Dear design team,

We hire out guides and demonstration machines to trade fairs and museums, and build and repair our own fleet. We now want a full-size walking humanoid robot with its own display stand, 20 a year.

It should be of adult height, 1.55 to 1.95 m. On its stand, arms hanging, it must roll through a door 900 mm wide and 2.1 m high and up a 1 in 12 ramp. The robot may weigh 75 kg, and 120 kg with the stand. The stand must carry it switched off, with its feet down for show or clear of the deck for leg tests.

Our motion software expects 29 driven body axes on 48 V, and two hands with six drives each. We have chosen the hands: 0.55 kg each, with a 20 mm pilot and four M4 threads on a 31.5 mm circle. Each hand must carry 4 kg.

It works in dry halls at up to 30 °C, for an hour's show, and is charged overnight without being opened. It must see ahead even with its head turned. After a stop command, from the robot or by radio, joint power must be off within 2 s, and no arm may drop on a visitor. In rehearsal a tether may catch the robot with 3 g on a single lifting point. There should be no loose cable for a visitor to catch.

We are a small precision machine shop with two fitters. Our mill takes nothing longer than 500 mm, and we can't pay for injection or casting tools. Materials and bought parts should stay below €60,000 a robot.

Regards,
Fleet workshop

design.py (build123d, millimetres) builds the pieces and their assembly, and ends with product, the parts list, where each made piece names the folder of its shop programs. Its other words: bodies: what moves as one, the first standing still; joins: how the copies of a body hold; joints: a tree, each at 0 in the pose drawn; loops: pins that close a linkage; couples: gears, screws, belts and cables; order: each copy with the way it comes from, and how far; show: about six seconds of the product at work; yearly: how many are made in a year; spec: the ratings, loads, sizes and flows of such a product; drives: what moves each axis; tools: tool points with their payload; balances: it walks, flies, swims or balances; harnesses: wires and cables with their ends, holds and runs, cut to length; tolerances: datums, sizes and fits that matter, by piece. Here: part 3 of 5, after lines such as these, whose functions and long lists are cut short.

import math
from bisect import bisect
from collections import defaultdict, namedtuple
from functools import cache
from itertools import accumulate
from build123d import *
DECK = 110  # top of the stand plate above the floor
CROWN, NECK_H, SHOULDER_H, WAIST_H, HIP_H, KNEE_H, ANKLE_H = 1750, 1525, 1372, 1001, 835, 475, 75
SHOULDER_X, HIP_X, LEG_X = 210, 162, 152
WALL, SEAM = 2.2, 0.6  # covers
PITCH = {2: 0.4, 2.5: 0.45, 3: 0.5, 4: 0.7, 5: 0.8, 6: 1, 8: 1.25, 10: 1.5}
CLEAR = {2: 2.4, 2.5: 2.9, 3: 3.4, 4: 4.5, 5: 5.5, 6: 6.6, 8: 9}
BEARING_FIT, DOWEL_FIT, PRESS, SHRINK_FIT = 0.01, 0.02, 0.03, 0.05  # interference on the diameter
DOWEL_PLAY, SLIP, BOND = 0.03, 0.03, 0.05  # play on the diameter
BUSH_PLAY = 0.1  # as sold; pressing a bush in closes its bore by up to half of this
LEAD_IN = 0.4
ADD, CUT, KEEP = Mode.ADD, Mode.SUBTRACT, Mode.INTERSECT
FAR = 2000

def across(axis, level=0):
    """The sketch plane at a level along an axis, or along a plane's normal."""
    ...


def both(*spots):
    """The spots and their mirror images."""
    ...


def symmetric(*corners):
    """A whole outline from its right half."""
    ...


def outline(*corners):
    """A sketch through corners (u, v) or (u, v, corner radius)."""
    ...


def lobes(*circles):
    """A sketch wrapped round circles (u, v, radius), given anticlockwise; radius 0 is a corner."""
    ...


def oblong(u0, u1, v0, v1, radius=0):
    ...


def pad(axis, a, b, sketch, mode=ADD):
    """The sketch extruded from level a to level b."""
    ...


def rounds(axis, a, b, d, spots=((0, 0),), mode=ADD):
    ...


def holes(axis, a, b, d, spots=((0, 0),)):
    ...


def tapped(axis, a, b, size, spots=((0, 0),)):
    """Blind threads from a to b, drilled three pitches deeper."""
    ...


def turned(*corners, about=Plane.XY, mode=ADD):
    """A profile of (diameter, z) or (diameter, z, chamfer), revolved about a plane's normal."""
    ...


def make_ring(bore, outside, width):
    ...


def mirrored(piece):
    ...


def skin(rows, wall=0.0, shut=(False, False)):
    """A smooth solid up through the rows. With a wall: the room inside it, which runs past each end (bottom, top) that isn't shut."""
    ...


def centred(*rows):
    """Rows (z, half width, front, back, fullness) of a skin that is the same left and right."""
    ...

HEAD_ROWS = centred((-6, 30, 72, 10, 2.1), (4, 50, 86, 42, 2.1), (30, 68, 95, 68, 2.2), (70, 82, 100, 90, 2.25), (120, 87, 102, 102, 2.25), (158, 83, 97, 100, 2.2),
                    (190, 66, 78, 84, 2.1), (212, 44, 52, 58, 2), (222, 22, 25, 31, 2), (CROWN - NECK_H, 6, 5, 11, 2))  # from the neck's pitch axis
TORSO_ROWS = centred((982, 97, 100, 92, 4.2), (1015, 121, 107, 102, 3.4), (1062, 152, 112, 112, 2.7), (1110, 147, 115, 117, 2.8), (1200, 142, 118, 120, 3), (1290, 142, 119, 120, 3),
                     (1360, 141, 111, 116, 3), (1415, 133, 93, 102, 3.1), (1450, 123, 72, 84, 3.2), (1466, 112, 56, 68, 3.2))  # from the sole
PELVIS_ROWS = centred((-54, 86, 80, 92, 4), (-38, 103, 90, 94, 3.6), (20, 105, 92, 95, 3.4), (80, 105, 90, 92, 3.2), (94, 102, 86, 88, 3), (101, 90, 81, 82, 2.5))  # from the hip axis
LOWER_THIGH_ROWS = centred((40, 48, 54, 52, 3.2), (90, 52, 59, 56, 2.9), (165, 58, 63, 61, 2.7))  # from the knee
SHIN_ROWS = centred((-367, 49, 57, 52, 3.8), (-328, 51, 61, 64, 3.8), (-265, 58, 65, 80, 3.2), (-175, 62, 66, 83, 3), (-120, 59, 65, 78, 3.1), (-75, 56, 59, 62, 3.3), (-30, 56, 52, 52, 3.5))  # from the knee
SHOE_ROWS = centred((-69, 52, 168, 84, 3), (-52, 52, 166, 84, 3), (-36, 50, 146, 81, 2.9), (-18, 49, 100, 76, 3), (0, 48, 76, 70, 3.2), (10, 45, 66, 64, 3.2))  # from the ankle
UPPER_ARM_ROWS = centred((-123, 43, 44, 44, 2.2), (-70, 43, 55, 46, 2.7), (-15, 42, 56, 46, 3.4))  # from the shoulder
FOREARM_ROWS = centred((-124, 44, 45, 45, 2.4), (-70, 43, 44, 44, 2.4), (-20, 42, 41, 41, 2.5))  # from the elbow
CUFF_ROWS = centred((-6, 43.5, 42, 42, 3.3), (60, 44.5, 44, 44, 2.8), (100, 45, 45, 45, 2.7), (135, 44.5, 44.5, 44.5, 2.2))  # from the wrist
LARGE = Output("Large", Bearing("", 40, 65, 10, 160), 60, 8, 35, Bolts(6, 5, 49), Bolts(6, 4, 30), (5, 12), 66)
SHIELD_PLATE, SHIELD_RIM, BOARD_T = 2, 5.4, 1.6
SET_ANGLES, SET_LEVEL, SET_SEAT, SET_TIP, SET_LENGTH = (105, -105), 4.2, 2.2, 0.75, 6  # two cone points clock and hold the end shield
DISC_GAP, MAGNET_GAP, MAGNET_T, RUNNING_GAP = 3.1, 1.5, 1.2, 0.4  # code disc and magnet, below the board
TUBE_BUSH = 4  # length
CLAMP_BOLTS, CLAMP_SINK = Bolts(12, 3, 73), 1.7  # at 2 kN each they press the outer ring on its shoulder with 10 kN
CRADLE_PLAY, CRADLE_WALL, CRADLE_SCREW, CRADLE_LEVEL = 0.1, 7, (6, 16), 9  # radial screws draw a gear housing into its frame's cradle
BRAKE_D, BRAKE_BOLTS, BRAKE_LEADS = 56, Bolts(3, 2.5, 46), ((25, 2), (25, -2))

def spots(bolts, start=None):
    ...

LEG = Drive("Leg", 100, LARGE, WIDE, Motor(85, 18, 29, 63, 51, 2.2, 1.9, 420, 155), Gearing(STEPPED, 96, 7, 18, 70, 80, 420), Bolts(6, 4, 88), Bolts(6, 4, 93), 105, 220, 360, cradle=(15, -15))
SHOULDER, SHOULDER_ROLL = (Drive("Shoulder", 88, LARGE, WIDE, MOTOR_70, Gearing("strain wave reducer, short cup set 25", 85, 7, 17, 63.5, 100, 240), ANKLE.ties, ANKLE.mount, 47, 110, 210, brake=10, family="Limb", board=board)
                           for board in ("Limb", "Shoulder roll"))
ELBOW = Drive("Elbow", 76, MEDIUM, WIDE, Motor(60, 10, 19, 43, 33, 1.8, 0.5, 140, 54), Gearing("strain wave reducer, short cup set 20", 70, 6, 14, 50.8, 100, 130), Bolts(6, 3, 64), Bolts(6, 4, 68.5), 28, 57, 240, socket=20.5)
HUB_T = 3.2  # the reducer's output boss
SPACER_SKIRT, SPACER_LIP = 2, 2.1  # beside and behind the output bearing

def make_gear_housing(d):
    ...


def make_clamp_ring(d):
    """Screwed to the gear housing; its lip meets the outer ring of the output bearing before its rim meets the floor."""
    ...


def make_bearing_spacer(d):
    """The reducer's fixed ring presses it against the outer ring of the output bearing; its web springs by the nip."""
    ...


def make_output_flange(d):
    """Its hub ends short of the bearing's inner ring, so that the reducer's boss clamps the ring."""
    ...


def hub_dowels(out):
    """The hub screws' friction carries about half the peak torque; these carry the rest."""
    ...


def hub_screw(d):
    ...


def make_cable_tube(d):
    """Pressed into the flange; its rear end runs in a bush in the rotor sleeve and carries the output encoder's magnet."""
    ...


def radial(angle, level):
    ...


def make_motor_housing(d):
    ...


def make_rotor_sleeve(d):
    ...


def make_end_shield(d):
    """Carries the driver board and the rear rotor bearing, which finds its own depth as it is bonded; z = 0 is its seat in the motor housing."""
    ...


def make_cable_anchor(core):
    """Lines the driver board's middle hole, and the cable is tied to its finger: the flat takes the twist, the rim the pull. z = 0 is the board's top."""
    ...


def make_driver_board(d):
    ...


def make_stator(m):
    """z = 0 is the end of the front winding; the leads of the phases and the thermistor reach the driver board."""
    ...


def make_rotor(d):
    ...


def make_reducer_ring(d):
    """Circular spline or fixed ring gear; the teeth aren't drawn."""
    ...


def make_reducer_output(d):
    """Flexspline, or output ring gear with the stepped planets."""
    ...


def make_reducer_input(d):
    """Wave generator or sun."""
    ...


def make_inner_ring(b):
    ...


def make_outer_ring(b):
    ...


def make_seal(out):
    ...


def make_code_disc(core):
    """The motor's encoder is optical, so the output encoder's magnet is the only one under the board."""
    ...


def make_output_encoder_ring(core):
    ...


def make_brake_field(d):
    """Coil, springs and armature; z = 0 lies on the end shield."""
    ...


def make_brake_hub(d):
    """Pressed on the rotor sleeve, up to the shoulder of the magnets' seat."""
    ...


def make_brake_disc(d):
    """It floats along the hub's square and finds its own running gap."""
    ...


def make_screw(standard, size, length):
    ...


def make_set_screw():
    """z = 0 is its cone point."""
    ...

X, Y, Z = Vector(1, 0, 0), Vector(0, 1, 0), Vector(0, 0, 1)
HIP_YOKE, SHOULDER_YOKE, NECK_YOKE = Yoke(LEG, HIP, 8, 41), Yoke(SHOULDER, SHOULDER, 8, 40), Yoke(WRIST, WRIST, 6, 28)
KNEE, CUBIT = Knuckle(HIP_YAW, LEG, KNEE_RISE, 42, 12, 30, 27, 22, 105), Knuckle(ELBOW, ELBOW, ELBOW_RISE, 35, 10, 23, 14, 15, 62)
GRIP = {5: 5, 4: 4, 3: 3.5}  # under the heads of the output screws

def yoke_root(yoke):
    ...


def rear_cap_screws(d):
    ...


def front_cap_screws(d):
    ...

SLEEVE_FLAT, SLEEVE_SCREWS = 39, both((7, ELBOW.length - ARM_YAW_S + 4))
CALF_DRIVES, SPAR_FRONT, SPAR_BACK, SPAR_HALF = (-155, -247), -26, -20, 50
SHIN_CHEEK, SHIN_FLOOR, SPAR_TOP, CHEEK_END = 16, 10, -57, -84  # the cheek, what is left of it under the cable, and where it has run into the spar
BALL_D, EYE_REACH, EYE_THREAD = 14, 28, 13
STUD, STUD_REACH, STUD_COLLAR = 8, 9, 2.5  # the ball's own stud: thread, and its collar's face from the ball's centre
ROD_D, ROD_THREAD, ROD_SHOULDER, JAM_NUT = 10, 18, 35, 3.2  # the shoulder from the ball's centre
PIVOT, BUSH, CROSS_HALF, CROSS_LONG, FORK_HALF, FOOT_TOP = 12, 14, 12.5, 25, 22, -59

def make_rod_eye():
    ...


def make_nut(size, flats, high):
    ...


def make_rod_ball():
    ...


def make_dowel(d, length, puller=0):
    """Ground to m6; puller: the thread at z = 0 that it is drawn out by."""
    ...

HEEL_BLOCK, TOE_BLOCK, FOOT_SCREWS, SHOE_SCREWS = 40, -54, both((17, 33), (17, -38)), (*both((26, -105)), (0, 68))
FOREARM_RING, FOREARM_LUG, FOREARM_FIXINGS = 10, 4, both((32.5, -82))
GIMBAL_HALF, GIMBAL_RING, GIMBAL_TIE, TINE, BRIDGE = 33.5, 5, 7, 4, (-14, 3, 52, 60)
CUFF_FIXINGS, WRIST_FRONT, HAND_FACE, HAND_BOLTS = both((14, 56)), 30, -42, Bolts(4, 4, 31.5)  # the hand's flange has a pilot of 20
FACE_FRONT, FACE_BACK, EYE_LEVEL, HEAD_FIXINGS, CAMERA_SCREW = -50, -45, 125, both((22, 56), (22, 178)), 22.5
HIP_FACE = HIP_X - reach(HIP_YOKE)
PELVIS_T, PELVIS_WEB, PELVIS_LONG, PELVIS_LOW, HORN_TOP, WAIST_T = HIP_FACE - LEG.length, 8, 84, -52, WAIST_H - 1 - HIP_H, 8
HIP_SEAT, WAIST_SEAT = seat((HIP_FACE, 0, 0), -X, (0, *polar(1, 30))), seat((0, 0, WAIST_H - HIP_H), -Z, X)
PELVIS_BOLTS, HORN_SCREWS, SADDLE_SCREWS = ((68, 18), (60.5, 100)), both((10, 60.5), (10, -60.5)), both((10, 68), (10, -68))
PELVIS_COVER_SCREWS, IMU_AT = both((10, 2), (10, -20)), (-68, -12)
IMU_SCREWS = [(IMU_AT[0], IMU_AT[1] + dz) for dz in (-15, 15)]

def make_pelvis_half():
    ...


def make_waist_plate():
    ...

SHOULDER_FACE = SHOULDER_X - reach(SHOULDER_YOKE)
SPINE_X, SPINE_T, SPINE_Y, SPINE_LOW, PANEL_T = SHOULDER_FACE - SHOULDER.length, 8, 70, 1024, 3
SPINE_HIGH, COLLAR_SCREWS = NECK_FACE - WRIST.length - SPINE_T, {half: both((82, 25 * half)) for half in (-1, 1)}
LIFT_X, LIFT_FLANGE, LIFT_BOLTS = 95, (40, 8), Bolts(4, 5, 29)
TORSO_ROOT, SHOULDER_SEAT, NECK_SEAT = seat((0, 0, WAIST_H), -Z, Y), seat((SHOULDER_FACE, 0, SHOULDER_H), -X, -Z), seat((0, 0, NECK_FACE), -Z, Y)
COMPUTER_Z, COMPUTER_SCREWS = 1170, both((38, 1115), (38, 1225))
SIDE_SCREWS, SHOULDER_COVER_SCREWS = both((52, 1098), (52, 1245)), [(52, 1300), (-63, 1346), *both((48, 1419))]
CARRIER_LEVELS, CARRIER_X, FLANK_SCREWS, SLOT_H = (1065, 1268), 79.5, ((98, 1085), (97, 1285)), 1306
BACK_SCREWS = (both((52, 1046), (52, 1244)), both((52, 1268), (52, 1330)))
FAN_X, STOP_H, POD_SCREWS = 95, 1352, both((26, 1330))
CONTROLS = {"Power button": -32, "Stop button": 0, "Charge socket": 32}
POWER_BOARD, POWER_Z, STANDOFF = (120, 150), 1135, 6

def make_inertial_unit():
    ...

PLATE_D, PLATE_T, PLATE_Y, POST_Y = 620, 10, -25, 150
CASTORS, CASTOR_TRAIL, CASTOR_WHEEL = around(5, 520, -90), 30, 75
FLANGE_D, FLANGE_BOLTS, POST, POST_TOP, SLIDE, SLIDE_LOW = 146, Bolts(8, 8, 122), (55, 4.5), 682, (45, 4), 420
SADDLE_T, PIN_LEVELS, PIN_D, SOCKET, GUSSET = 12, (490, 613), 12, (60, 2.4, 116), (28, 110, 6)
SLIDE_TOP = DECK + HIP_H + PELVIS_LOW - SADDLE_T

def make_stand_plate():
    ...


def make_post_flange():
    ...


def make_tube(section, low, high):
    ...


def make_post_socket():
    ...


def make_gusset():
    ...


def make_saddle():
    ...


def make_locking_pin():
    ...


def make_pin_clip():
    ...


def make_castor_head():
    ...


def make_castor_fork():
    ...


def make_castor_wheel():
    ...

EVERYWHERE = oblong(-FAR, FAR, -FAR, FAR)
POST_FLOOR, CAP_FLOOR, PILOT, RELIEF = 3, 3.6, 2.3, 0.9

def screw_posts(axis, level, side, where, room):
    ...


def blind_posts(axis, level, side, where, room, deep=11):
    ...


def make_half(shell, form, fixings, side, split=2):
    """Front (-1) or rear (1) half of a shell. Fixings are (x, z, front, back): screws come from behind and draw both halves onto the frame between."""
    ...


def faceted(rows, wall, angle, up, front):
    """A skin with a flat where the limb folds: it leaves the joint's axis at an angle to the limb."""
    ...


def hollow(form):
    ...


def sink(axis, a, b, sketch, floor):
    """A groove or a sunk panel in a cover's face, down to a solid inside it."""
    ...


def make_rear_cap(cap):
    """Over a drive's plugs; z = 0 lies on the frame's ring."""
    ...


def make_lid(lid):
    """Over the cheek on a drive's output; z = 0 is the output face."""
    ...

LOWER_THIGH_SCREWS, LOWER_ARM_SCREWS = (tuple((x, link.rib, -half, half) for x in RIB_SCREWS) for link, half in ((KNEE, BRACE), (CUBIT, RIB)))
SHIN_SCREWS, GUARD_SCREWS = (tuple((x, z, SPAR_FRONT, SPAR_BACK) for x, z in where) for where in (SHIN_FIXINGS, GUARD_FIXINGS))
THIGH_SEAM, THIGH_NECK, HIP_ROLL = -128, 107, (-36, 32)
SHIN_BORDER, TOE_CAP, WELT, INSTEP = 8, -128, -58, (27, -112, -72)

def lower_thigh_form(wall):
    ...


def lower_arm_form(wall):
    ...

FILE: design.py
@cache
def knuckle_shell(link, form):
    radius = link.carried.radius
    with BuildPart() as shell:
        hollow(form)
        if link is KNEE:  # a round neck reaches up into the thigh's cover
            top = LOWER_THIGH_ROWS[-1][0]
            with BuildPart():
                pad("z", top - 3, top - 1, EVERYWHERE)
                add(form(WALL / 2), mode=KEEP)
                rounds("z", top - 3, top + 20, THIGH_NECK)
                holes("z", top - 3, top + 20, THIGH_NECK - 2 * WALL)
        holes("x", -100, 100, 2 * radius + 3)
        pad("x", link.web - 1, 100, oblong(-link.half - 2, link.half + 2, 0, radius + link.ring + 3, 3), CUT)
    return shell.part


def make_lower_thigh_cover(half):
    return make_half(knuckle_shell(KNEE, lower_thigh_form), lower_thigh_form, LOWER_THIGH_SCREWS, half)


@cache
def shin_form(wall):
    return faceted(SHIN_ROWS, wall, 33, -1, -1)


@cache
def shin_shell():
    with BuildPart() as shell:
        hollow(shin_form)
        holes("x", -100, 100, LEG.outside + 3)
        pad("x", KNEE.web - 2, 100, oblong(8, 100, -58, 0, 6), CUT)  # the lower thigh's frame folds in here
        pad("x", -100, -KNEE.face, oblong(SPAR_FRONT - 2, 17, CHEEK_END + 6, 0, 4), CUT)  # the cheek of the shin's frame
        pad("x", -100, 100, oblong(-200, 8, -500, -326, 5), CUT)  # the ankle rods show here
    return shell.part


def guard_outline(more):
    return symmetric((20, -126 - more, 20), (70, -88 - more), (70, 0))


def make_shin_front(guard):
    """The black guard under the knee, or the green shin below it."""
    with BuildPart() as shell:
        add(shin_shell())
        pad("y", -200, 200, guard_outline(0 if guard else SEAM), KEEP if guard else CUT)
        if not guard:
            sink("y", -200, 200, guard_outline(SHIN_BORDER), skin(SHIN_ROWS, RELIEF))
    return make_half(shell.part, shin_form, GUARD_SCREWS if guard else SHIN_SCREWS, -1)


def make_calf_cover():
    return make_half(shin_shell(), shin_form, SHIN_SCREWS + GUARD_SCREWS, 1)


def make_shoe():
    with BuildPart() as shoe:
        hollow(lambda wall: skin(SHOE_ROWS, wall))
        pad("x", -60, 60, oblong(-68, -4, -24, 30, 9), CUT)  # the ankle rods swing here
        seams = outline((-FAR, WELT - 2), (FAR, WELT - 2), (FAR, WELT), (TOE_CAP + 1, WELT), (TOE_CAP + 1, 0), (TOE_CAP - 1, 0), (TOE_CAP - 1, WELT), (-FAR, WELT))
        sink("x", -60, 60, seams, skin(SHOE_ROWS, RELIEF))
        sink("z", WELT, 20, oblong(-INSTEP[0], *INSTEP, 12), skin(SHOE_ROWS, RELIEF))
        blind_posts("z", FOOT_TOP, 1, SHOE_SCREWS, skin(SHOE_ROWS, WALL / 2))
    return shoe.part


# Arms
UPPER_ARM_SCREWS = tuple(both((35, -45.5, 2, 2)))
FOREARM_SCREWS = tuple((x, z, -FOREARM_LUG, FOREARM_LUG) for x, z in FOREARM_FIXINGS)
CUFF_SCREWS = tuple((x, z, *BRIDGE[:2]) for x, z in CUFF_FIXINGS)


def upper_arm_form(wall):
    return skin(UPPER_ARM_ROWS, wall)


@cache
def make_upper_arm_cover(side, half):
    if side < 0:
        return mirrored(make_upper_arm_cover(1, half))
    with BuildPart() as sleeve:
        hollow(upper_arm_form)
        screw_posts("y", SLEEVE_FLAT, 1, SLEEVE_SCREWS, upper_arm_form(WALL / 2))
        holes("y", -100, 100, SHOULDER.outside + 3)
        pad("y", -100, 100, outline((0, 0), (-80, 0), (-80, -42), (0, -45)), CUT)  # the shoulder yoke swings here
    return make_half(sleeve.part, upper_arm_form, UPPER_ARM_SCREWS, half)


def make_lower_arm_cover(half):
    return make_half(knuckle_shell(CUBIT, lower_arm_form), lower_arm_form, LOWER_ARM_SCREWS, half)


@cache
def forearm_form(wall):
    return faceted(FOREARM_ROWS, wall, 25, -1, 1)


def make_forearm_cover(half):
    with BuildPart() as shell:
        hollow(forearm_form)
        holes("x", -100, 100, ELBOW.outside + 3)
        pad("x", -100, -27, oblong(-16, 16, -50, 0, 3), CUT)
    return make_half(shell.part, forearm_form, FOREARM_SCREWS, half)


def make_cuff_cover(half):
    with BuildPart() as shell:
        hollow(lambda wall: skin(CUFF_ROWS, wall))
        pad("y", -100, 100, symmetric((35, -20), (35, 40, 20)), CUT)  # the wrist barrel swings here
    return make_half(shell.part, lambda wall: skin(CUFF_ROWS, wall), CUFF_SCREWS, half)


# Head
VISOR_T = 2.45


def visor_outline(more):
    return outline((-130, 62 - more), (-10 + more, 82 - more, 12), (-10 + more, 158 + more, 12), (-130, 178 + more))


def head_form(wall):
    return skin(HEAD_ROWS, wall, (True, True))


@cache
def head_shell():
    with BuildPart() as shell:
        hollow(head_form)
        for nod in (-40, -20, 0, 15, 30):  # room for the collar through the neck's pitch range
            holes(Plane.XY.rotated((nod, 0, 0)), -80, 9, 106)
    return shell.part


def make_head_cover(half):
    with BuildPart() as shell:
        add(head_shell())
        if half < 0:
            with BuildPart():  # the ledge that the visor is bonded to
                add(head_form(WALL / 2))
                pad("x", -100, 100, visor_outline(3), KEEP)
                add(head_form(2 * WALL), mode=CUT)
            with BuildPart(mode=CUT):
                pad("x", -100, 100, visor_outline(0.5))
                add(head_form(VISOR_T + BOND), mode=CUT)
            pad("x", -100, 100, visor_outline(-5), CUT)
    return make_half(shell.part, head_form, tuple((x, z, FACE_FRONT, FACE_BACK) for x, z in HEAD_FIXINGS), half, split=6)


def make_camera_hood():
    """Shades the camera from reflections inside the visor"""
    with BuildPart() as hood:
        pad("y", FACE_FRONT - 17, -120, lobes((32.5, EYE_LEVEL, 14.5), (-32.5, EYE_LEVEL, 14.5)))
        pad("y", 0, -120, lobes((32.5, EYE_LEVEL, 12.6), (-32.5, EYE_LEVEL, 12.6)), CUT)
        add(head_form(WALL + 1), mode=KEEP)
    return hood.part


def make_visor():
    """Optical sheet with a smoke tint that passes the camera's infrared."""
    with BuildPart() as visor:
        add(head_form(0))
        pad("x", -100, 100, visor_outline(0), KEEP)
        add(head_form(VISOR_T), mode=CUT)
    return visor.part


# Pelvis
WAIST_D, ARCH_HALF, ARCH_TOP, ARCH_BACK, ARCH_FRONT = 154, 73, 95, -87, -108
PELVIS_SCREWS, ARCH_SCREWS = both((73, 79), (62, 130)), both((45, -15), (40, 55))


def arch(inset):
    return lobes((0, ARCH_TOP - ARCH_HALF, ARCH_HALF - inset), (10 - ARCH_HALF, -44, 10 - inset), (ARCH_HALF - 10, -44, 10 - inset))


@cache
def pelvis_form(wall):
    with BuildPart() as form:
        add(skin(PELVIS_ROWS, wall, (False, True)))
        pad("y", ARCH_BACK + wall, -FAR, EVERYWHERE, CUT)
        rounds("z", 90, 145.5 + wall, WAIST_D - 2 * wall)
        pad("x", 1 + wall - HIP_FACE, HIP_FACE - 1 - wall, EVERYWHERE, KEEP)  # flats for the hip yokes
        if not wall:
            pad("y", ARCH_BACK, -55, arch(0.5))
    return form.part


@cache
def pelvis_shell():
    with BuildPart() as shell:
        hollow(pelvis_form)
        pad("x", -150, 150, lobes((0, 0, LEG.radius + 1.5), (0, -60, LEG.radius + 1.5)), CUT)
        for side in (1, -1):  # the thigh's cover swings here
            pad("y", -74, 83, outline(*((side * x, z) for x, z in ((110, 52), (91, 22), (85, -19), (50, -58), (110, -58)))), CUT)
    return shell.part


def make_pelvis_cover(half):
    with BuildPart() as cover:
        add(pelvis_shell())
        pad("y", 2 + half * SEAM / 2, half * FAR, EVERYWHERE, KEEP)
        if half > 0:
            blind_posts("y", 2, 1, PELVIS_SCREWS, pelvis_form(WALL / 2))
            screw_posts("y", PELVIS_LONG, 1, PELVIS_COVER_SCREWS, pelvis_form(WALL / 2))
        else:
            screw_posts("y", 2, -1, PELVIS_SCREWS, pelvis_form(WALL / 2))
            holes("y", ARCH_BACK, 0, CLEAR[3], ARCH_SCREWS)
        pad("z", -70, PELVIS_LOW + 12, oblong(-31, 31, -PELVIS_LONG - 0.5, 120), CUT)  # the stand's saddle
    return cover.part


def make_pelvis_shield():
    def form(wall):
        with BuildPart() as block:
            pad("y", ARCH_BACK + wall, ARCH_FRONT + wall, arch(wall))
            fillet(block.faces().sort_by(Axis.Y)[0].edges(), 8 - wall)
            pad("x", -100, 100, outline((ARCH_FRONT - 1 + wall, -27), (ARCH_BACK - 5 + wall, -56), (-150, -56)), CUT)
        return block.part

    with BuildPart() as shield:
        hollow(form)
        blind_posts("y", ARCH_BACK, -1, ARCH_SCREWS, form(WALL / 2))
    return shield.part


# Torso
BOSS_ROWS = ((104, -76, 76, -104, 82, 2.2), (128, -78, 78, -102, 78, 2.1), (144, -68, 68, -84, 63, 2), (SHOULDER_FACE - 1, -51, 51, -55, 50, 2))  # along x, about the shoulder axis
CHEST_EDGE = ((90, 970), (85, 1060, 400), (85, 1320, 600), (98, 1470))
FLANK_EDGE = ((91, 988), (137, 1062, 6), (117, 1110, 120), (108, 1250, 400), (106, 1315))
CHEST_HEM = ((100, 970), (100, 995), (0, 976, 400))  # the chest plate's lower edge sags to its middle
CHANNEL = ((80, 1300), (101, 1300), (101, 1370, 300), (110, 1470), (80, 1470))  # sunk beside the chest plate, from the flank up to the shoulder
FLANK_CREASE = ((80, 970), (150, 970), (150, 1070), (80, 1028))  # the flank steps back below this line
DECK_EDGE = ((32, 1434, 60), (64, 1449, 40), (105, 1449), (105, 1600))
TORSO_SEAM, CHEST_T, SLOT, HEM_EYE = 1256, 2.5, (40, 16), (-98, 976)
COLLAR_ROWS = centred((1463, 75, 55, 66, 2.2), (1474, 60, 52, 57, 2.1), (1490, 51, 50, 51, 2), (NECK_H + 2, 50, 50, 50, 2))


def grown(edge, across_by, up_by=0):
    return [(x + across_by, z + up_by, *radius) for x, z, *radius in edge]


def torso_skin(wall):
    return skin(TORSO_ROWS, wall, (False, True))


@cache
def side_form(wall):
    with BuildPart() as form:
        add(torso_skin(wall))
        pad("x", 60 - wall, FAR, EVERYWHERE, KEEP)
        add(Plane((0, 0, SHOULDER_H), Y, X) * skin(BOSS_ROWS, wall, (False, True)))
    return form.part


@cache
def side_shell():
    with BuildPart() as shell:
        hollow(side_form)
        pad("y", -200, 200, symmetric(*grown(CHEST_EDGE, SEAM)), CUT)
        pad("y", -200, 200, symmetric(*grown(DECK_EDGE, SEAM, -SEAM)), CUT)
        pad("y", -200, 0, symmetric((91, 970), *grown(FLANK_EDGE, SEAM, SEAM)), CUT)
        holes("x", 0, 200, SHOULDER.outside + 3, [(0, SHOULDER_H)])
        sink("y", -200, 0, outline(*CHANNEL), side_form(RELIEF))
    return shell.part


@cache
def make_side_cover(side, upper, half):
    with BuildPart() as cover:
        if side > 0:
            add(side_shell())
            pad("z", TORSO_SEAM + (SEAM if upper else 0), FAR if upper else 0, oblong(0, FAR, 2 + half * SEAM / 2, half * FAR), KEEP)
            screw_posts("x", SPINE_X, 1, (SHOULDER_COVER_SCREWS if upper else SIDE_SCREWS)[half < 0::2], side_form(WALL / 2))
        else:
            add(mirrored(make_side_cover(1, upper, half)))
            if half < 0 and not upper:  # a small eye at the lower right corner
                rounds("y", -38, -42, 17, [HEM_EYE])
                holes("y", -38, -42, 10, [HEM_EYE])
    return cover.part


def panel(sketch, side, outer, inner):
    """What an outline cuts out of the front (-1) or back (1) of the torso, between two depths under its skin."""
    pad("y", 0, side * 200, sketch)
    add(torso_skin(outer), mode=KEEP)
    add(torso_skin(inner), mode=CUT)


def slot(more):
    return lobes((SLOT[0], SLOT_H, SLOT[1] + more), (-SLOT[0], SLOT_H, SLOT[1] + more))


def make_chest_plate():
    with BuildPart() as plate:
        panel(symmetric(*CHEST_EDGE), -1, 0, CHEST_T)
        pad("y", -200, 200, symmetric(*grown(DECK_EDGE, SEAM, -SEAM)), CUT)
        pad("y", -200, 0, symmetric(*CHEST_HEM), CUT)
        pad("y", -200, 0, slot(4.2), CUT)
    return plate.part


def make_sensor_bezel():
    with BuildPart() as bezel:
        panel(slot(9), -1, CHEST_T + 0.05, 7)
        with BuildPart():
            panel(slot(3.8), -1, 0.3, 6)
        loft([across("y", -121) * slot(4), across("y", -107) * slot(-6)], mode=CUT)
    return bezel.part


def make_chest_carrier(level):
    """Bonded behind the chest plate."""
    with BuildPart() as carrier:
        pad("z", level - 7, level + 7, oblong(-84, 84, -200, -SPINE_Y - PANEL_T))
        add(torso_skin(CHEST_T + 0.05), mode=KEEP)
        pad("z", level - 7, level + 7, oblong(-62, 62, -100, 0, 12), CUT)
        holes("y", -SPINE_Y, -SPINE_Y - 15, PILOT, both((CARRIER_X, level)))
    return carrier.part


CAMERA_SEAT = 11


def make_camera_seat():
    with BuildPart() as block:
        pad("y", 0, -CAMERA_SEAT, oblong(-30, 30, -12, 12, 4))
        holes("y", 0, -CAMERA_SEAT, CLEAR[3], both((CAMERA_SCREW, 0)))
        holes("y", 0, -CAMERA_SEAT, 18)
    return block.part


@cache
def make_flank(side):
    with BuildPart() as flank:
        panel(outline((80, FLANK_EDGE[0][1]), *FLANK_EDGE, (80, FLANK_EDGE[-1][1])), -1, WALL / 2, 1.5 * WALL)
        pad("y", -200, 200, symmetric(*grown(CHEST_EDGE, SEAM)), CUT)
        sink("y", -200, 0, outline(*FLANK_CREASE), torso_skin(WALL / 2 + RELIEF))
        with BuildPart():  # a rib along its back
            pad("y", -90, -200, oblong(96, 99, FLANK_SCREWS[0][1], FLANK_EDGE[-1][1] - 5))
            add(torso_skin(1.25 * WALL), mode=KEEP)
        blind_posts("y", -SPINE_Y - PANEL_T, -1, FLANK_SCREWS, torso_skin(WALL))
    return flank.part if side > 0 else mirrored(flank.part)

def make_back_cover(upper):
    with BuildPart() as cover:
        panel(symmetric(*CHEST_EDGE), 1, 0, WALL)
        pad("y", -200, 200, symmetric(*grown(DECK_EDGE, SEAM, -SEAM)), CUT)
        pad("z", TORSO_SEAM + (SEAM if upper else 0), FAR if upper else 0, EVERYWHERE, KEEP)
        screw_posts("y", SPINE_Y + PANEL_T, 1, BACK_SCREWS[upper], torso_skin(WALL / 2))
        with BuildSketch(across("y", 85)):  # vents
            with Locations(*both((45, 1296 if upper else COMPUTER_Z))):
                with GridLocations(0, 8, 1, 5 if upper else 9):
                    SlotOverall(56, 3.5)
        extrude(amount=-50, mode=CUT)
        if upper:
            for x, d in zip(CONTROLS.values(), (24, 33, 24)):
                holes("y", 0, 200, d, [(x, STOP_H)])
    return cover.part


POD_TOP, POD_T = 110.5, 3


def make_control_pod():
    """One bay for each control"""
    foot, low, high = SPINE_Y + PANEL_T, STOP_H - 29, STOP_H + 17
    with BuildPart() as pod:
        pad("z", low, high, symmetric((46, foot), (46, POD_TOP, 3)))
        for left, right in ((-43, -17.5), (-14.5, 14.5), (17.5, 43)):
            pad("z", STOP_H - 17, high, oblong(left, right, 0, POD_TOP - POD_T), CUT)
            pad("z", low, STOP_H - 17, oblong(left, right, foot + POD_T, FAR), CUT)
        holes("y", 0, 200, 16.2, [(x, STOP_H) for x in CONTROLS.values()])
        holes("y", 0, 200, CLEAR[3], POD_SCREWS)
    return pod.part


LIFT_POST_D, LIFT_POST_RIM, EYE_SHANK = 17, 1.5, (10, 17)
THROAT = ((58, 1420), (58, 1446), (8, 1484, 6), (24, 1510))  # sunk between the collar's two wings
LIFT_POST_H = TORSO_ROWS[-1][0] - SPINE_HIGH - SPINE_T


@cache
def collar_shell():
    with BuildPart() as collar:
        pad("y", -200, 200, symmetric(*DECK_EDGE))
        add(torso_skin(0), mode=KEEP)
        add(skin(COLLAR_ROWS))
        add(torso_skin(WALL), mode=CUT)
        add(skin(COLLAR_ROWS, WALL), mode=CUT)
    return collar.part


def make_neck_collar(half):
    """Front (-1) or rear (1) half, with the shoulder deck round it; they close round the lifting posts."""
    plate = SPINE_HIGH + SPINE_T
    with BuildPart() as collar:
        add(collar_shell())
        pad("y", half * SEAM / 2, half * FAR, EVERYWHERE, KEEP)
        if half < 0:
            with BuildPart(mode=Mode.PRIVATE) as floor:
                add([torso_skin(RELIEF), skin(COLLAR_ROWS, RELIEF)])
            sink("y", 0, -200, symmetric(*THROAT), floor.part)
        holes("z", plate, FAR, LIFT_POST_D + 0.5, both((LIFT_X, 0)))
        screw_posts("z", plate, 1, COLLAR_SCREWS[half], torso_skin(WALL / 2))
    return collar.part


def make_lifting_post():
    """Its flange is screwed to the top plate, and the eye bolt's collar tightens on its top"""
    top, (flange, thick), (size, length) = LIFT_POST_H + LIFT_POST_RIM, LIFT_FLANGE, EYE_SHANK
    with BuildPart() as post:
        turned((0, 0), (flange, 0, LEAD_IN), (flange, thick, LEAD_IN), (LIFT_POST_D, thick, 1.2), (LIFT_POST_D, top, LEAD_IN), (0, top))
        holes("z", 0, thick, CLEAR[LIFT_BOLTS.size], spots(LIFT_BOLTS))
        tapped("z", top, top - length - 2, size)
    return post.part


def make_eye_bolt():
    size, length = EYE_SHANK
    with BuildPart() as eye:
        turned((0, -length), (size, -length), (size, 0), (25, 0), (25, 5), (16, 8), (0, 8))
        with Locations((0, 0, 23)):
            Torus(17.5, 5, rotation=(90, 0, 0))
    return eye.part


# ---------------------------------------------------------------- The parts list, filled as the robot is put together
PLACES, BODIES = defaultdict(list), defaultdict(list, pelvis=[])
PIECES, MAKERS = {}, {}
JOINS, JOINTS, COUPLES, LOOPS, MOTORS, HARNESSES = [], [], [], [], [], []
GREEN, DARK, BLACK, GLOSS, ANODISED = "#3e4736 gloss paint", "#1d201d gloss paint", "#131315 plastic", "#08080a gloss paint", "#17181b anodised"


def made(name, material, finish, maker, *sizes):
    PIECES[name] = {"folder": name.lower().replace(" ", "_"), "material": material, "finish": finish}
    MAKERS.setdefault(name, (maker, sizes))
    return name


def bought(name, what, material, finish, grams, maker, *sizes, **more):
    PIECES[name] = {"bought": what, "material": material, "finish": finish, "grams": round(grams, 1), **more}
    MAKERS.setdefault(name, (maker, sizes))
    return name


def copies(name):
    maker, sizes = MAKERS[name]
    piece = maker(*sizes)
    return [place * piece for place in PLACES[name]]


def put(piece, body, place):
    PLACES[piece].append(place)
    copy = f"{piece}-{len(PLACES[piece])}"
    BODIES[body].append(copy)
    return copy


def at(place, *point):
    return [round(v, 4) for v in (place * Pos(*point)).position]


def way(place, *direction):
    return [round(v, 6) for v in ((place * Pos(*direction)).position - place.position).normalized()]


def step(what, place=None, direction=None, travel=60):
    move = {"from": way(place, *direction), "travel": travel} if direction else {}
    return {"put": [what] if isinstance(what, str) else list(what), **move}


def group(name, steps, *move):
    """Built aside, then put in as one."""
    return [{"group": name, "steps": steps}, step("@" + name, *move)]


def screws(body, place, axis, level, side, size, length, where, standard="ISO4762", sunk=0):
    """The step that puts screws whose heads bear on a level and face to one side (1 or -1) of it."""
    code = f"{size}x{length}" if standard == "TAPPING" else f"M{size}x{length}"
    name = {"ISO4762": "Cap screw ", "ISO7380": "Button screw ", "TAPPING": "Cover screw "}[standard] + code
    PIECES[name], MAKERS[name] = {"bought": f"{standard} {code}", "finish": "blackened steel"}, (make_screw, (standard, size, length))
    face, side = place * across(axis, level).location, -side if axis == "y" else side
    return step([put(name, body, face * Pos(*spot[:2]) * Rot(0 if side > 0 else 180, 0, 0)) for spot in where], face, (0, 0, side), length + sunk + 12)


def threads(axis, a, b, size, where, male=False):
    ends = [across(axis, level).location for level in (a, b)]
    return [{"male": male, "d": size, "pitch": PITCH[size], "from": at(ends[0], *spot), "to": at(ends[1], *spot)} for spot in where]


def hinge(name, on, moves, place, axis, limits=None, **more):
    JOINTS.append({"name": name, "type": "hinge", "on": on, "moves": moves, "at": at(place), "axis": way(place, *axis), **({"range": list(limits)} if limits else {}), **more})


def dowel(body, place, d, length, puller=0):
    what = f"hardened dowel pin {d} m6 x {length}, steel, " + (f"with M{puller} pulling thread, ISO 8735" if puller else "ISO 8734")
    return put(bought(f"Dowel pin {d}x{length}", what, "hardened steel", "steel", 0.0062 * d * d * length, make_dowel, d, length, puller), body, place)


Fitted = namedtuple("Fitted", "drive place root on moves steps group board housing case anchor")


def fit_drive(name, d, place, root, on, moves, limits, sense=1, works=None):
    """A drive and its joint: the housing sits at a place on one body, the flange at the root of the other. Sense 1 counts angles about the drive's z.
    A drive that works another joint through a linkage names it, with its ratings there."""
    place, root = (link * face.location for link, face in (place, root))
    out, core, gear, rotor = d.output, d.core, d.gearing, name + " rotor"
    z = lambda level: place * Pos(0, 0, level)
    front, rear = (place, (0, 0, -1)), (place, (0, 0, 1), d.length + 20)
    roller = f"crossed roller bearing {out.bearing.bore} x {out.bearing.outside} x {out.bearing.width}"
    balls = f"sealed thin section ball bearing {core.bearing.code}, {core.bearing.bore} x {core.bearing.outside} x {core.bearing.width}"
    reducer = f"{gear.kind}, {gear.ratio} to 1, {d.rated} N m"
    shares = (0.18, 0.47, 0.35) if "strain wave" in gear.kind else (0.46, 0.43, 0.11)
    motor = f"frameless torque motor {d.motor.outside} x {d.motor.stack}, bore {d.motor.bore}, {d.motor.torque} N m, 48 V, with winding thermistor" + ", long leads" * bool(d.brake)

    case = put(made(f"{d.case} gear housing", "aluminium 6061-T6", ANODISED, make_gear_housing, d), on, place)
    seal = put(bought(f"{out.name} output seal", f"rotary lip seal {out.flange} x {out.seal} x 3", "rubber NBR", "black rubber", out.flange / 30, make_seal, out), on, z(1))
    outer = put(bought(f"{out.name} output bearing outer ring", roller, "bearing steel", "steel", 0.58 * out.bearing.grams, make_outer_ring, out.bearing), on, z(d.z_bearing))
    inner = put(bought(f"{out.name} output bearing inner ring", roller, "bearing steel", "steel", 0.42 * out.bearing.grams, make_inner_ring, out.bearing), moves, z(d.z_bearing))
    flange = put(made(f"{out.name} output flange", "aluminium 7075-T6", "aluminium", make_output_flange, d), moves, root)
    metal = ("steel C45", "blackened steel") if out is LARGE else ("aluminium 6061-T6", "aluminium")
    spacer = put(made("Leg bearing clamp ring", *metal, make_clamp_ring, d) if d.clamped else made(f"{d.family} bearing spacer", *metal, make_bearing_spacer, d), on, place)
    clamping = [button_screws(on, place, "z", d.z_gearing + SPACER_LIP - CLAMP_SINK, 1, spots(CLAMP_BOLTS, 0))] if d.clamped else []
    cup = put(bought(f"{d.gear_set} reducer output", reducer, "alloy steel", "steel", shares[0] * gear.grams, make_reducer_output, d), moves, root * Pos(0, 0, d.z_gearing))
    ring = put(bought(f"{d.gear_set} reducer ring", reducer, "alloy steel", "grey steel", shares[1] * gear.grams, make_reducer_ring, d), on, z(d.z_ring))
    plug = put(bought(f"{d.gear_set} reducer input", reducer, "bearing steel", "steel", shares[2] * gear.grams, make_reducer_input, d), rotor, z(d.z_ring + 0.5))
    tube = put(made(f"{d.name} cable tube", "aluminium 6061-T6", "aluminium", make_cable_tube, d), moves, z(out.thick + 1))
    housing = put(made(f"{d.name} motor housing", "aluminium 6061-T6", ANODISED, make_motor_housing, d), on, place)
    stator = put(bought(f"{d.name} motor stator", motor, "laminated silicon steel and copper", "copper", d.motor.stator_grams, make_stator, d), on, z(d.z_winding))
    magnets = put(bought(f"{d.name} motor rotor", motor, "steel ring with neodymium magnets", "nickel", d.motor.rotor_grams, make_rotor, d), rotor, z(d.z_stack - 0.5))
    sleeve = put(made(f"{d.name} rotor sleeve", "aluminium 7075-T6", "aluminium", make_rotor_sleeve, d), rotor, place)
    races = [put(bought(f"Bearing {core.bearing.code} outer ring", balls, "bearing steel", "steel", 0.6 * core.bearing.grams, make_outer_ring, core.bearing), on, z(v)) for v in d.z_balls]
    cones = [put(bought(f"Bearing {core.bearing.code} inner ring", balls, "bearing steel", "steel", 0.4 * core.bearing.grams, make_inner_ring, core.bearing), rotor, z(v)) for v in d.z_balls]
    shield = put(made(f"{d.family} end shield", "aluminium 6061-T6", "aluminium", make_end_shield, d), on, z(d.z_shield))
    fast = put(bought(f"{core.name} motor code disc", f"reflective encoder code disc {core.disc}, with index", "aluminium", "aluminium", core.disc / 15, make_code_disc, core), rotor, z(d.z_shield + SHIELD_PLATE + RUNNING_GAP))
    slow = put(bought(f"{core.name} output encoder ring", f"encoder ring magnet {core.magnet}, magnetised across its diameter", "neodymium magnet", "nickel", core.magnet / 9, make_output_encoder_ring, core),
               moves, z(d.z_board - MAGNET_GAP - MAGNET_T))
    steady = put(bought(f"{core.name} tube bush", f"high-speed polymer plain bearing {core.tube} x {core.tube + 2} x {TUBE_BUSH}", "PEEK", "grey plastic", 0.3, make_ring, core.tube + BUSH_PLAY, core.tube + 2 + SHRINK_FIT, TUBE_BUSH),
                 rotor, z(d.z_board - DISC_GAP - TUBE_BUSH))
    board = put(made(f"{d.board} driver board", "FR4", "green", make_driver_board, d), on, z(d.z_board))
    pins = [dowel(moves, root * Pos(x, y, d.z_gearing + HUB_T - out.dowel[1]), *out.dowel) for x, y in hub_dowels(out)]
    link_pins = [dowel(moves, root * Pos(x, y, -out.dowel[1] / 2), *out.dowel) for x, y in d.link_dowels]
    ring_pins = [dowel(on, place * Pos(x, y, d.z_ring + (gear.width - d.ring_dowel[1]) / 2), *d.ring_dowel) for x, y in d.ring_dowels]
    grub = bought("Set screw M3x6", "cone point set screw M3 x 6, ISO 4027", "steel", "blackened steel", 0.2, make_set_screw, threads=threads("z", (3 - SET_TIP) / 2, SET_LENGTH, 3, [(0, 0)], True))
    tips = [place * radial(angle, d.z_shield + SET_LEVEL).offset((d.seat - SLIP - SET_SEAT + SET_TIP) / 2).location for angle in SET_ANGLES]
    JOINS.extend([a, b, "press"] for a, b in ((seal, case), (plug, sleeve), (tube, flange), (steady, sleeve), (cones[0], sleeve), (cones[1], sleeve), (outer, case), (inner, flange),
                                              *((pin, flange) for pin in pins + link_pins), *((pin, case) for pin in ring_pins)))
    JOINS.extend([a, b, "glue"] for a, b in ((stator, housing), (magnets, sleeve), (races[0], housing), (races[1], shield), (fast, sleeve), (slow, tube)))  # retaining compound
    JOINS.append([stator, board, "solder"])

    rotor_steps, shield_steps = [step(sleeve), step(steady, *rear), step(magnets, *rear)], [step(shield), step([races[1], cones[1]], *front)]
    if d.brake:
        what = "spring-applied brake 1 N m, 24 V, 56 x 12"
        field = put(bought("Brake field", what, "steel", "zinc steel", 95, make_brake_field, d, threads=threads("z", 0, -5, BRAKE_BOLTS.size, spots(BRAKE_BOLTS))), on, z(d.z_shield))
        disc = put(bought("Brake disc", what, "steel", "grey steel", 17, make_brake_disc, d), rotor, z(d.z_shield))
        hub = put(bought("Brake hub", "square hub 25 for the brake, bored", "steel", "steel", 19, make_brake_hub, d), rotor, z(d.z_shield))
        JOINS.extend(([hub, sleeve, "press"], [field, board, "solder"]))
        rotor_steps.append(step(hub, *rear))
        shield_steps += [step([field, disc], *front), screws(on, place, "z", d.z_shield + SHIELD_PLATE, 1, BRAKE_BOLTS.size, 6, spots(BRAKE_BOLTS))]
    steps = [step(case), step(seal, *front), step([outer, inner], *rear), step(flange, *front), step(link_pins, *front), step(spacer, *rear), *clamping, step(pins, *rear), step(cup, *rear),
             screws(moves, root, "z", d.z_gearing + HUB_T, 1, out.hub.size, hub_screw(d), spots(out.hub, 0)), *[step(ring_pins, *rear)] * bool(ring_pins), step(ring, *rear), step(tube, *rear),
             *group(name + " motor", [step(housing), step([races[0], cones[0]], *rear), step(stator, *rear), *group(rotor, rotor_steps, *rear),
                                      *group(name + " shield", shield_steps, *rear), *(step(put(grub, on, tip), tip, (0, 0, 1), 20) for tip in tips), step(plug, *front)], *rear),
             screws(on, place, "z", d.z_tie, -1, d.ties.size, d.tie_length, spots(d.ties, 0)), step(fast, *rear), step(slow, *rear), step(board, *rear),
             screws(on, place, "z", d.z_board + BOARD_T, 1, 2, 6, d.board_screws)]
    anchor = None
    if not works and name != "waist":  # a linkage's drive has no cable in its bore, and the waist's three are tied to the frames
        anchor = cover(f"{core.name} cable anchor", BLACK, on, z(d.z_board + BOARD_T), make_cable_anchor, core)
        JOINS.append([anchor, board, "glue"])
        steps.append(step(anchor, *rear))

    hinge(name, on, moves, z(d.z_bearing), (0, 0, sense), limits)
    hinge(rotor, on, rotor, z(d.z_stack), (0, 0, sense))
    COUPLES.append({"follows": rotor, "drive": name, "ratio": -gear.ratio if "strain wave" in gear.kind else gear.ratio, "between": [plug, cup], "unit": True})
    MOTORS.append({"joint": name, "by": [stator, magnets], "rated": d.rated, "peak": d.peak, "speed": d.speed, "brake": bool(d.brake), **(works or {})})
    return Fitted(d, place, root, on, moves, {"group": name + " drive", "steps": steps}, f"@{name} drive", board, housing, case, anchor)


def mounted(fit, thick, front=False):
    """Steps that dowel and screw a drive to a plate by its rear face, or by its front face."""
    d, size = fit.drive, fit.drive.mount.size
    length = max(n for n in (10, 12, 14, 16, 20) if n <= thick + 2 * size)
    level, side = (1 - thick, -1) if front else (d.length + thick, 1)
    pins = [dowel(fit.on, fit.place * Pos(x, y, level - side * thick - d.mount_dowel[1] / 2), *d.mount_dowel) for x, y in d.mount_dowels]
    JOINS.extend([pin, fit.case if front else fit.housing, "press"] for pin in pins)
    fit.steps["steps"].append(step(pins, fit.place, (0, 0, side), 20))
    return [fit.steps, step(fit.group, fit.place, (0, 0, -side), d.length + 20), screws(fit.on, fit.place, "z", level, side, size, length, spots(d.mount), "ISO7380" if front else "ISO4762")]


def cradled(fit):
    """Steps that screw a drive's gear housing into the cradle of its frame."""
    return [button_screws(fit.on, fit.place, radial(angle, CRADLE_LEVEL), fit.drive.radius + CRADLE_WALL, 1, [(0, 0)], *CRADLE_SCREW) for angle in fit.drive.cradle]


def driven(fit, *steps, grip=None, ribbed=False):
    """Steps that screw a frame, or a link that is built aside, to a drive's output. Beside a rib the screws go in in two batches."""
    bolts, move = fit.drive.output.bolts, (fit.root, (0, 0, -1), 30)
    first = group(fit.moves + " link", list(steps), *move) if len(steps) > 1 else [step(steps[0]["put"], *move)]
    grip = grip or GRIP[bolts.size]
    length = max(n for n in (8, 10, 12, 16) if n < grip + fit.drive.output.thick)
    batches = [spots(bolts)[:3], spots(bolts)[3:]] if ribbed else [spots(bolts)]
    return [*first, *(screws(fit.moves, fit.root, "z", -grip, -1, bolts.size, length, batch) for batch in batches)]


def frame(name, body, place, maker, *sizes, grade="7075-T6"):
    return put(made(name, "aluminium " + grade, ANODISED, maker, *sizes), body, place)


def cover(name, finish, body, place, maker, *sizes):
    return put(made(name, "PA12", finish, maker, *sizes), body, place)


def cover_screws(body, place, axis, level, side, grip, where, sunk=0):
    return screws(body, place, axis, level, side, 2.9, max(n for n in (9.5, 13, 16, 19, 22, 25) if n <= grip + 10), where, "TAPPING", sunk)


def button_screws(body, place, axis, level, side, where, size=3, length=8, sunk=0):
    return screws(body, place, axis, level, side, size, length, where, "ISO7380", sunk)


def clamshell(body, place, fronts, rear, fixings):
    steps = [step(front, place, (0, -1, 0), 130) for front in fronts] + [step(rear, place, (0, 1, 0), 130)]
    return steps + [cover_screws(body, place, "y", back + POST_FLOOR, 1, back + POST_FLOOR - front, [f for f in fixings if f[2:] == (front, back)], 70) for front, back in sorted({f[2:] for f in fixings})]


def halves(name, body, place, fixings, maker, *sizes):
    front, rear = (cover(f"{name} {word} cover", GREEN, body, place, maker, *sizes, half) for word, half in (("front", -1), ("rear", 1)))
    return clamshell(body, place, [front], rear, fixings)


def capped(name, fit, cap, lid, finish=BLACK):
    ring = fit.place * Pos(0, 0, fit.drive.length + cap.ring)
    return [step(cover(name + " cap", finish, fit.on, ring, make_rear_cap, cap), ring, (0, 0, 1), 25), button_screws(fit.on, ring, "z", CAP_FLOOR, 1, rear_cap_screws(fit.drive)),
            step(cover(name + " lid", finish, fit.moves, fit.root, make_lid, lid), fit.root, (0, 0, -1), 25), button_screws(fit.moves, fit.root, "z", -lid.cheek - POST_FLOOR, -1, front_cap_screws(fit.drive))]


FLOOR, SOLE = Location(), Pos(0, 0, DECK)
HIPS, HEAD_AT = SOLE * Pos(0, 0, HIP_H), SOLE * Pos(0, 0, NECK_H)
POWER_AT = SOLE * Plane((0, SPINE_Y + PANEL_T + STANDOFF, POWER_Z), -X, Y).location
SIDES = {"left": 1, "right": -1}
UP, DOWN, AHEAD, BEHIND = ((FLOOR, direction) for direction in ((0, 0, 1), (0, 0, -1), (0, -1, 0), (0, 1, 0)))
FITS, LINKS, UNITS, TOOLS = {}, {}, {}, []


def joint(name, *how):
    FITS[name] = fit_drive(name, *how)
    return FITS[name]


def facing(side):
    return Rot(0, 0, 90 - 90 * side)


def build_stand():
    def steel(name, place, maker, *sizes):
        return put(made(name, "mild steel S235", "#0b0b0d gloss paint", maker, *sizes), "pelvis", place)

    axis, foot = Pos(0, POST_Y, 0), DECK + PLATE_T
    steps = [step(steel("Stand plate", Pos(0, PLATE_Y, DECK - PLATE_T), make_stand_plate))]
    what = "swivel castor 75 x 34, stem M10 x 10, brake, 60 kg"
    for (x, y), swivel in zip(CASTORS, (-75, -55, 160, 20, -80)):
        top = Pos(x, y + PLATE_Y, DECK - PLATE_T) * Rot(0, 0, swivel)
        steps.append(step([put(bought("Castor head", what, "steel", "blackened steel", 95, make_castor_head, threads=threads("z", 0, PLATE_T, 10, [(0, 0)], True)), "pelvis", top),
                           put(bought("Castor fork", what, "steel", "blackened steel", 330, make_castor_fork), "pelvis", top),
                           put(bought("Castor wheel", what, "PA6", BLACK, 130, make_castor_wheel), "pelvis", top * Pos(CASTOR_TRAIL, 0, PLATE_T - DECK + CASTOR_WHEEL / 2))], *DOWN))
    flange, tube = steel("Post flange", axis * Pos(0, 0, DECK), make_post_flange), steel("Post tube", axis * Pos(0, 0, foot), make_tube, POST, foot, POST_TOP)
    socket = steel("Post socket", axis * Pos(0, 0, foot), make_post_socket)
    gussets = [steel("Post gusset", axis * Rot(0, 0, turn) * Pos(SOCKET[0] / 2, GUSSET[2] / 2, foot) * Rot(90, 0, 0), make_gusset) for turn in range(0, 360, 90)]
    slide, saddle = steel("Sliding tube", axis * Pos(0, 0, SLIDE_LOW), make_tube, SLIDE, SLIDE_LOW, SLIDE_TOP), steel("Saddle", Pos(0, 0, SLIDE_TOP), make_saddle)
    JOINS.extend([a, b, "weld"] for a, b in ((socket, flange), (tube, socket), (saddle, slide), *((g, other) for g in gussets for other in (socket, flange))))  # MAG fillets
    steps += [*group("post", [step(flange), step(socket, *UP), step(gussets, *UP, 130), step(tube, *UP, 130)], *UP), screws("pelvis", axis, "z", foot, 1, 8, 20, spots(FLANGE_BOLTS), "ISO7380"),
              *group("slide", [step(slide), step(saddle, *UP)], *UP, 300)]
    for body, level in zip(("lower locking pin", "upper locking pin"), PIN_LEVELS):
        JOINTS.append({"name": body, "type": "turn-slide", "on": "pelvis", "moves": body, "at": [0, POST_Y, level], "axis": [-1, 0, 0], "range": {"slide": [0, 28], "turn": [-180, 180]}, "holds_by": "hand"})
        pin = put(bought("Locking pin", "clevis pin 12 x 100", "steel", "blackened steel", 115, make_locking_pin), body, axis * Pos(-POST[0] / 2, 0, level) * Rot(0, 90, 0))
        clip = put(bought("Pin clip", "ring cotter 3.2", "spring steel", "zinc steel", 3.4, make_pin_clip), body, axis * Pos(85 - POST[0] / 2, 0, level))
        JOINS.append([clip, pin, "press"])  # it only springs in its hole and pulls out by hand
        steps += [step(pin, FLOOR, (-1, 0, 0), 110), step(clip, *UP, 25)]
    return steps


def build_pelvis():
    sides = []
    for word, side in SIDES.items():
        place, LINKS[word + " hip"] = HIPS * facing(side), HIPS * Pos(side * HIP_X, 0, 0) * Rot(0, 90 - 90 * side, 0)
        pitch = joint(word + " hip pitch", LEG, (place, HIP_SEAT), (LINKS[word + " hip"], yoke_root(HIP_YOKE)), "pelvis", word + " hip", (-40, 115), side)
        UNITS[word + " pelvis"] = frame("Pelvis half", "pelvis", place, make_pelvis_half)
        sides.append([step(UNITS[word + " pelvis"]), *mounted(pitch, PELVIS_WEB)])
    waist = joint("waist", LEG, (HIPS, WAIST_SEAT), (SOLE, TORSO_ROOT), "pelvis", "torso", (-42, 42), -1)
    UNITS["imu"] = put(bought("Inertial unit", "inertial measurement unit, 5 V, USB", "aluminium", "red paint", 14, make_inertial_unit), "pelvis", HIPS * Pos(PELVIS_T, *IMU_AT))
    steps = [*sides[0], *group("right pelvis half", sides[1], FLOOR, (-1, 0, 0)), *(screws("pelvis", HIPS * facing(side), "x", PELVIS_T, 1, 6, 35, [(-y, z) for y, z in PELVIS_BOLTS]) for side in (1, -1)),
             step(UNITS["imu"], FLOOR, (1, 0, 0), 100), screws("pelvis", HIPS, "x", PELVIS_T + 2, 1, 3, 8, IMU_SCREWS),
             *group("waist", [step(frame("Waist plate", "pelvis", HIPS, make_waist_plate)), *mounted(waist, WAIST_T, front=True)], *UP, 100),
             button_screws("pelvis", HIPS, "z", HORN_TOP + WAIST_T, 1, HORN_SCREWS, 6, 20)]
    return [*group("pelvis", steps, *UP), screws("pelvis", FLOOR, "z", SLIDE_TOP, -1, 8, 25, SADDLE_SCREWS, "ISO7380")]


def cover_pelvis():
    front = [step(cover("Pelvis front cover", GLOSS, "pelvis", HIPS, make_pelvis_cover, -1)), step(cover("Pelvis shield", GREEN, "pelvis", HIPS, make_pelvis_shield), *AHEAD),
             cover_screws("pelvis", HIPS, "y", ARCH_BACK + WALL, 1, WALL, ARCH_SCREWS)]
    return [step(cover("Pelvis rear cover", GLOSS, "pelvis", HIPS, make_pelvis_cover, 1), *BEHIND, 120), button_screws("pelvis", HIPS, "y", PELVIS_LONG + POST_FLOOR, 1, PELVIS_COVER_SCREWS),
            *group("pelvis front", front, *AHEAD, 120), cover_screws("pelvis", HIPS, "y", 2 - POST_FLOOR, -1, POST_FLOOR, PELVIS_SCREWS)]


def rod_end(left_hand, body, place, stud_body, stud_place):
    """Steps that screw a jam nut and a rod end onto an ankle rod."""
    named, size = lambda name: ("Left-hand " * left_hand + name).capitalize(), "M6" + " left-hand" * left_hand
    what = f"female rod end {size} with hardened one-piece ball stud M8 and hexagon collar, tilts 23 degrees, 6.8 kN"
    nut = bought(named("jam nut"), f"thin hexagon nut {size}, DIN 439", "steel", "zinc steel", 1.5, make_nut, 6, 10, JAM_NUT, threads=threads("z", 0, JAM_NUT, 6, [(0, 0)]))
    eye = bought(named("rod end"), what, "steel", "zinc steel", 14, make_rod_eye, threads=threads("z", -EYE_REACH, EYE_THREAD - EYE_REACH, 6, [(0, 0)]))
    ball = bought(named("rod end ball"), what, "bearing steel", "steel", 17, make_rod_ball, threads=threads("y", STUD_REACH, STUD_REACH + STUD, STUD, [(0, 0)], True))
    return [step(put(nut, body, place * Pos(0, 0, -EYE_REACH - JAM_NUT)), place, Z), step([put(eye, body, place), put(ball, stud_body, stud_place)], place, Z)]
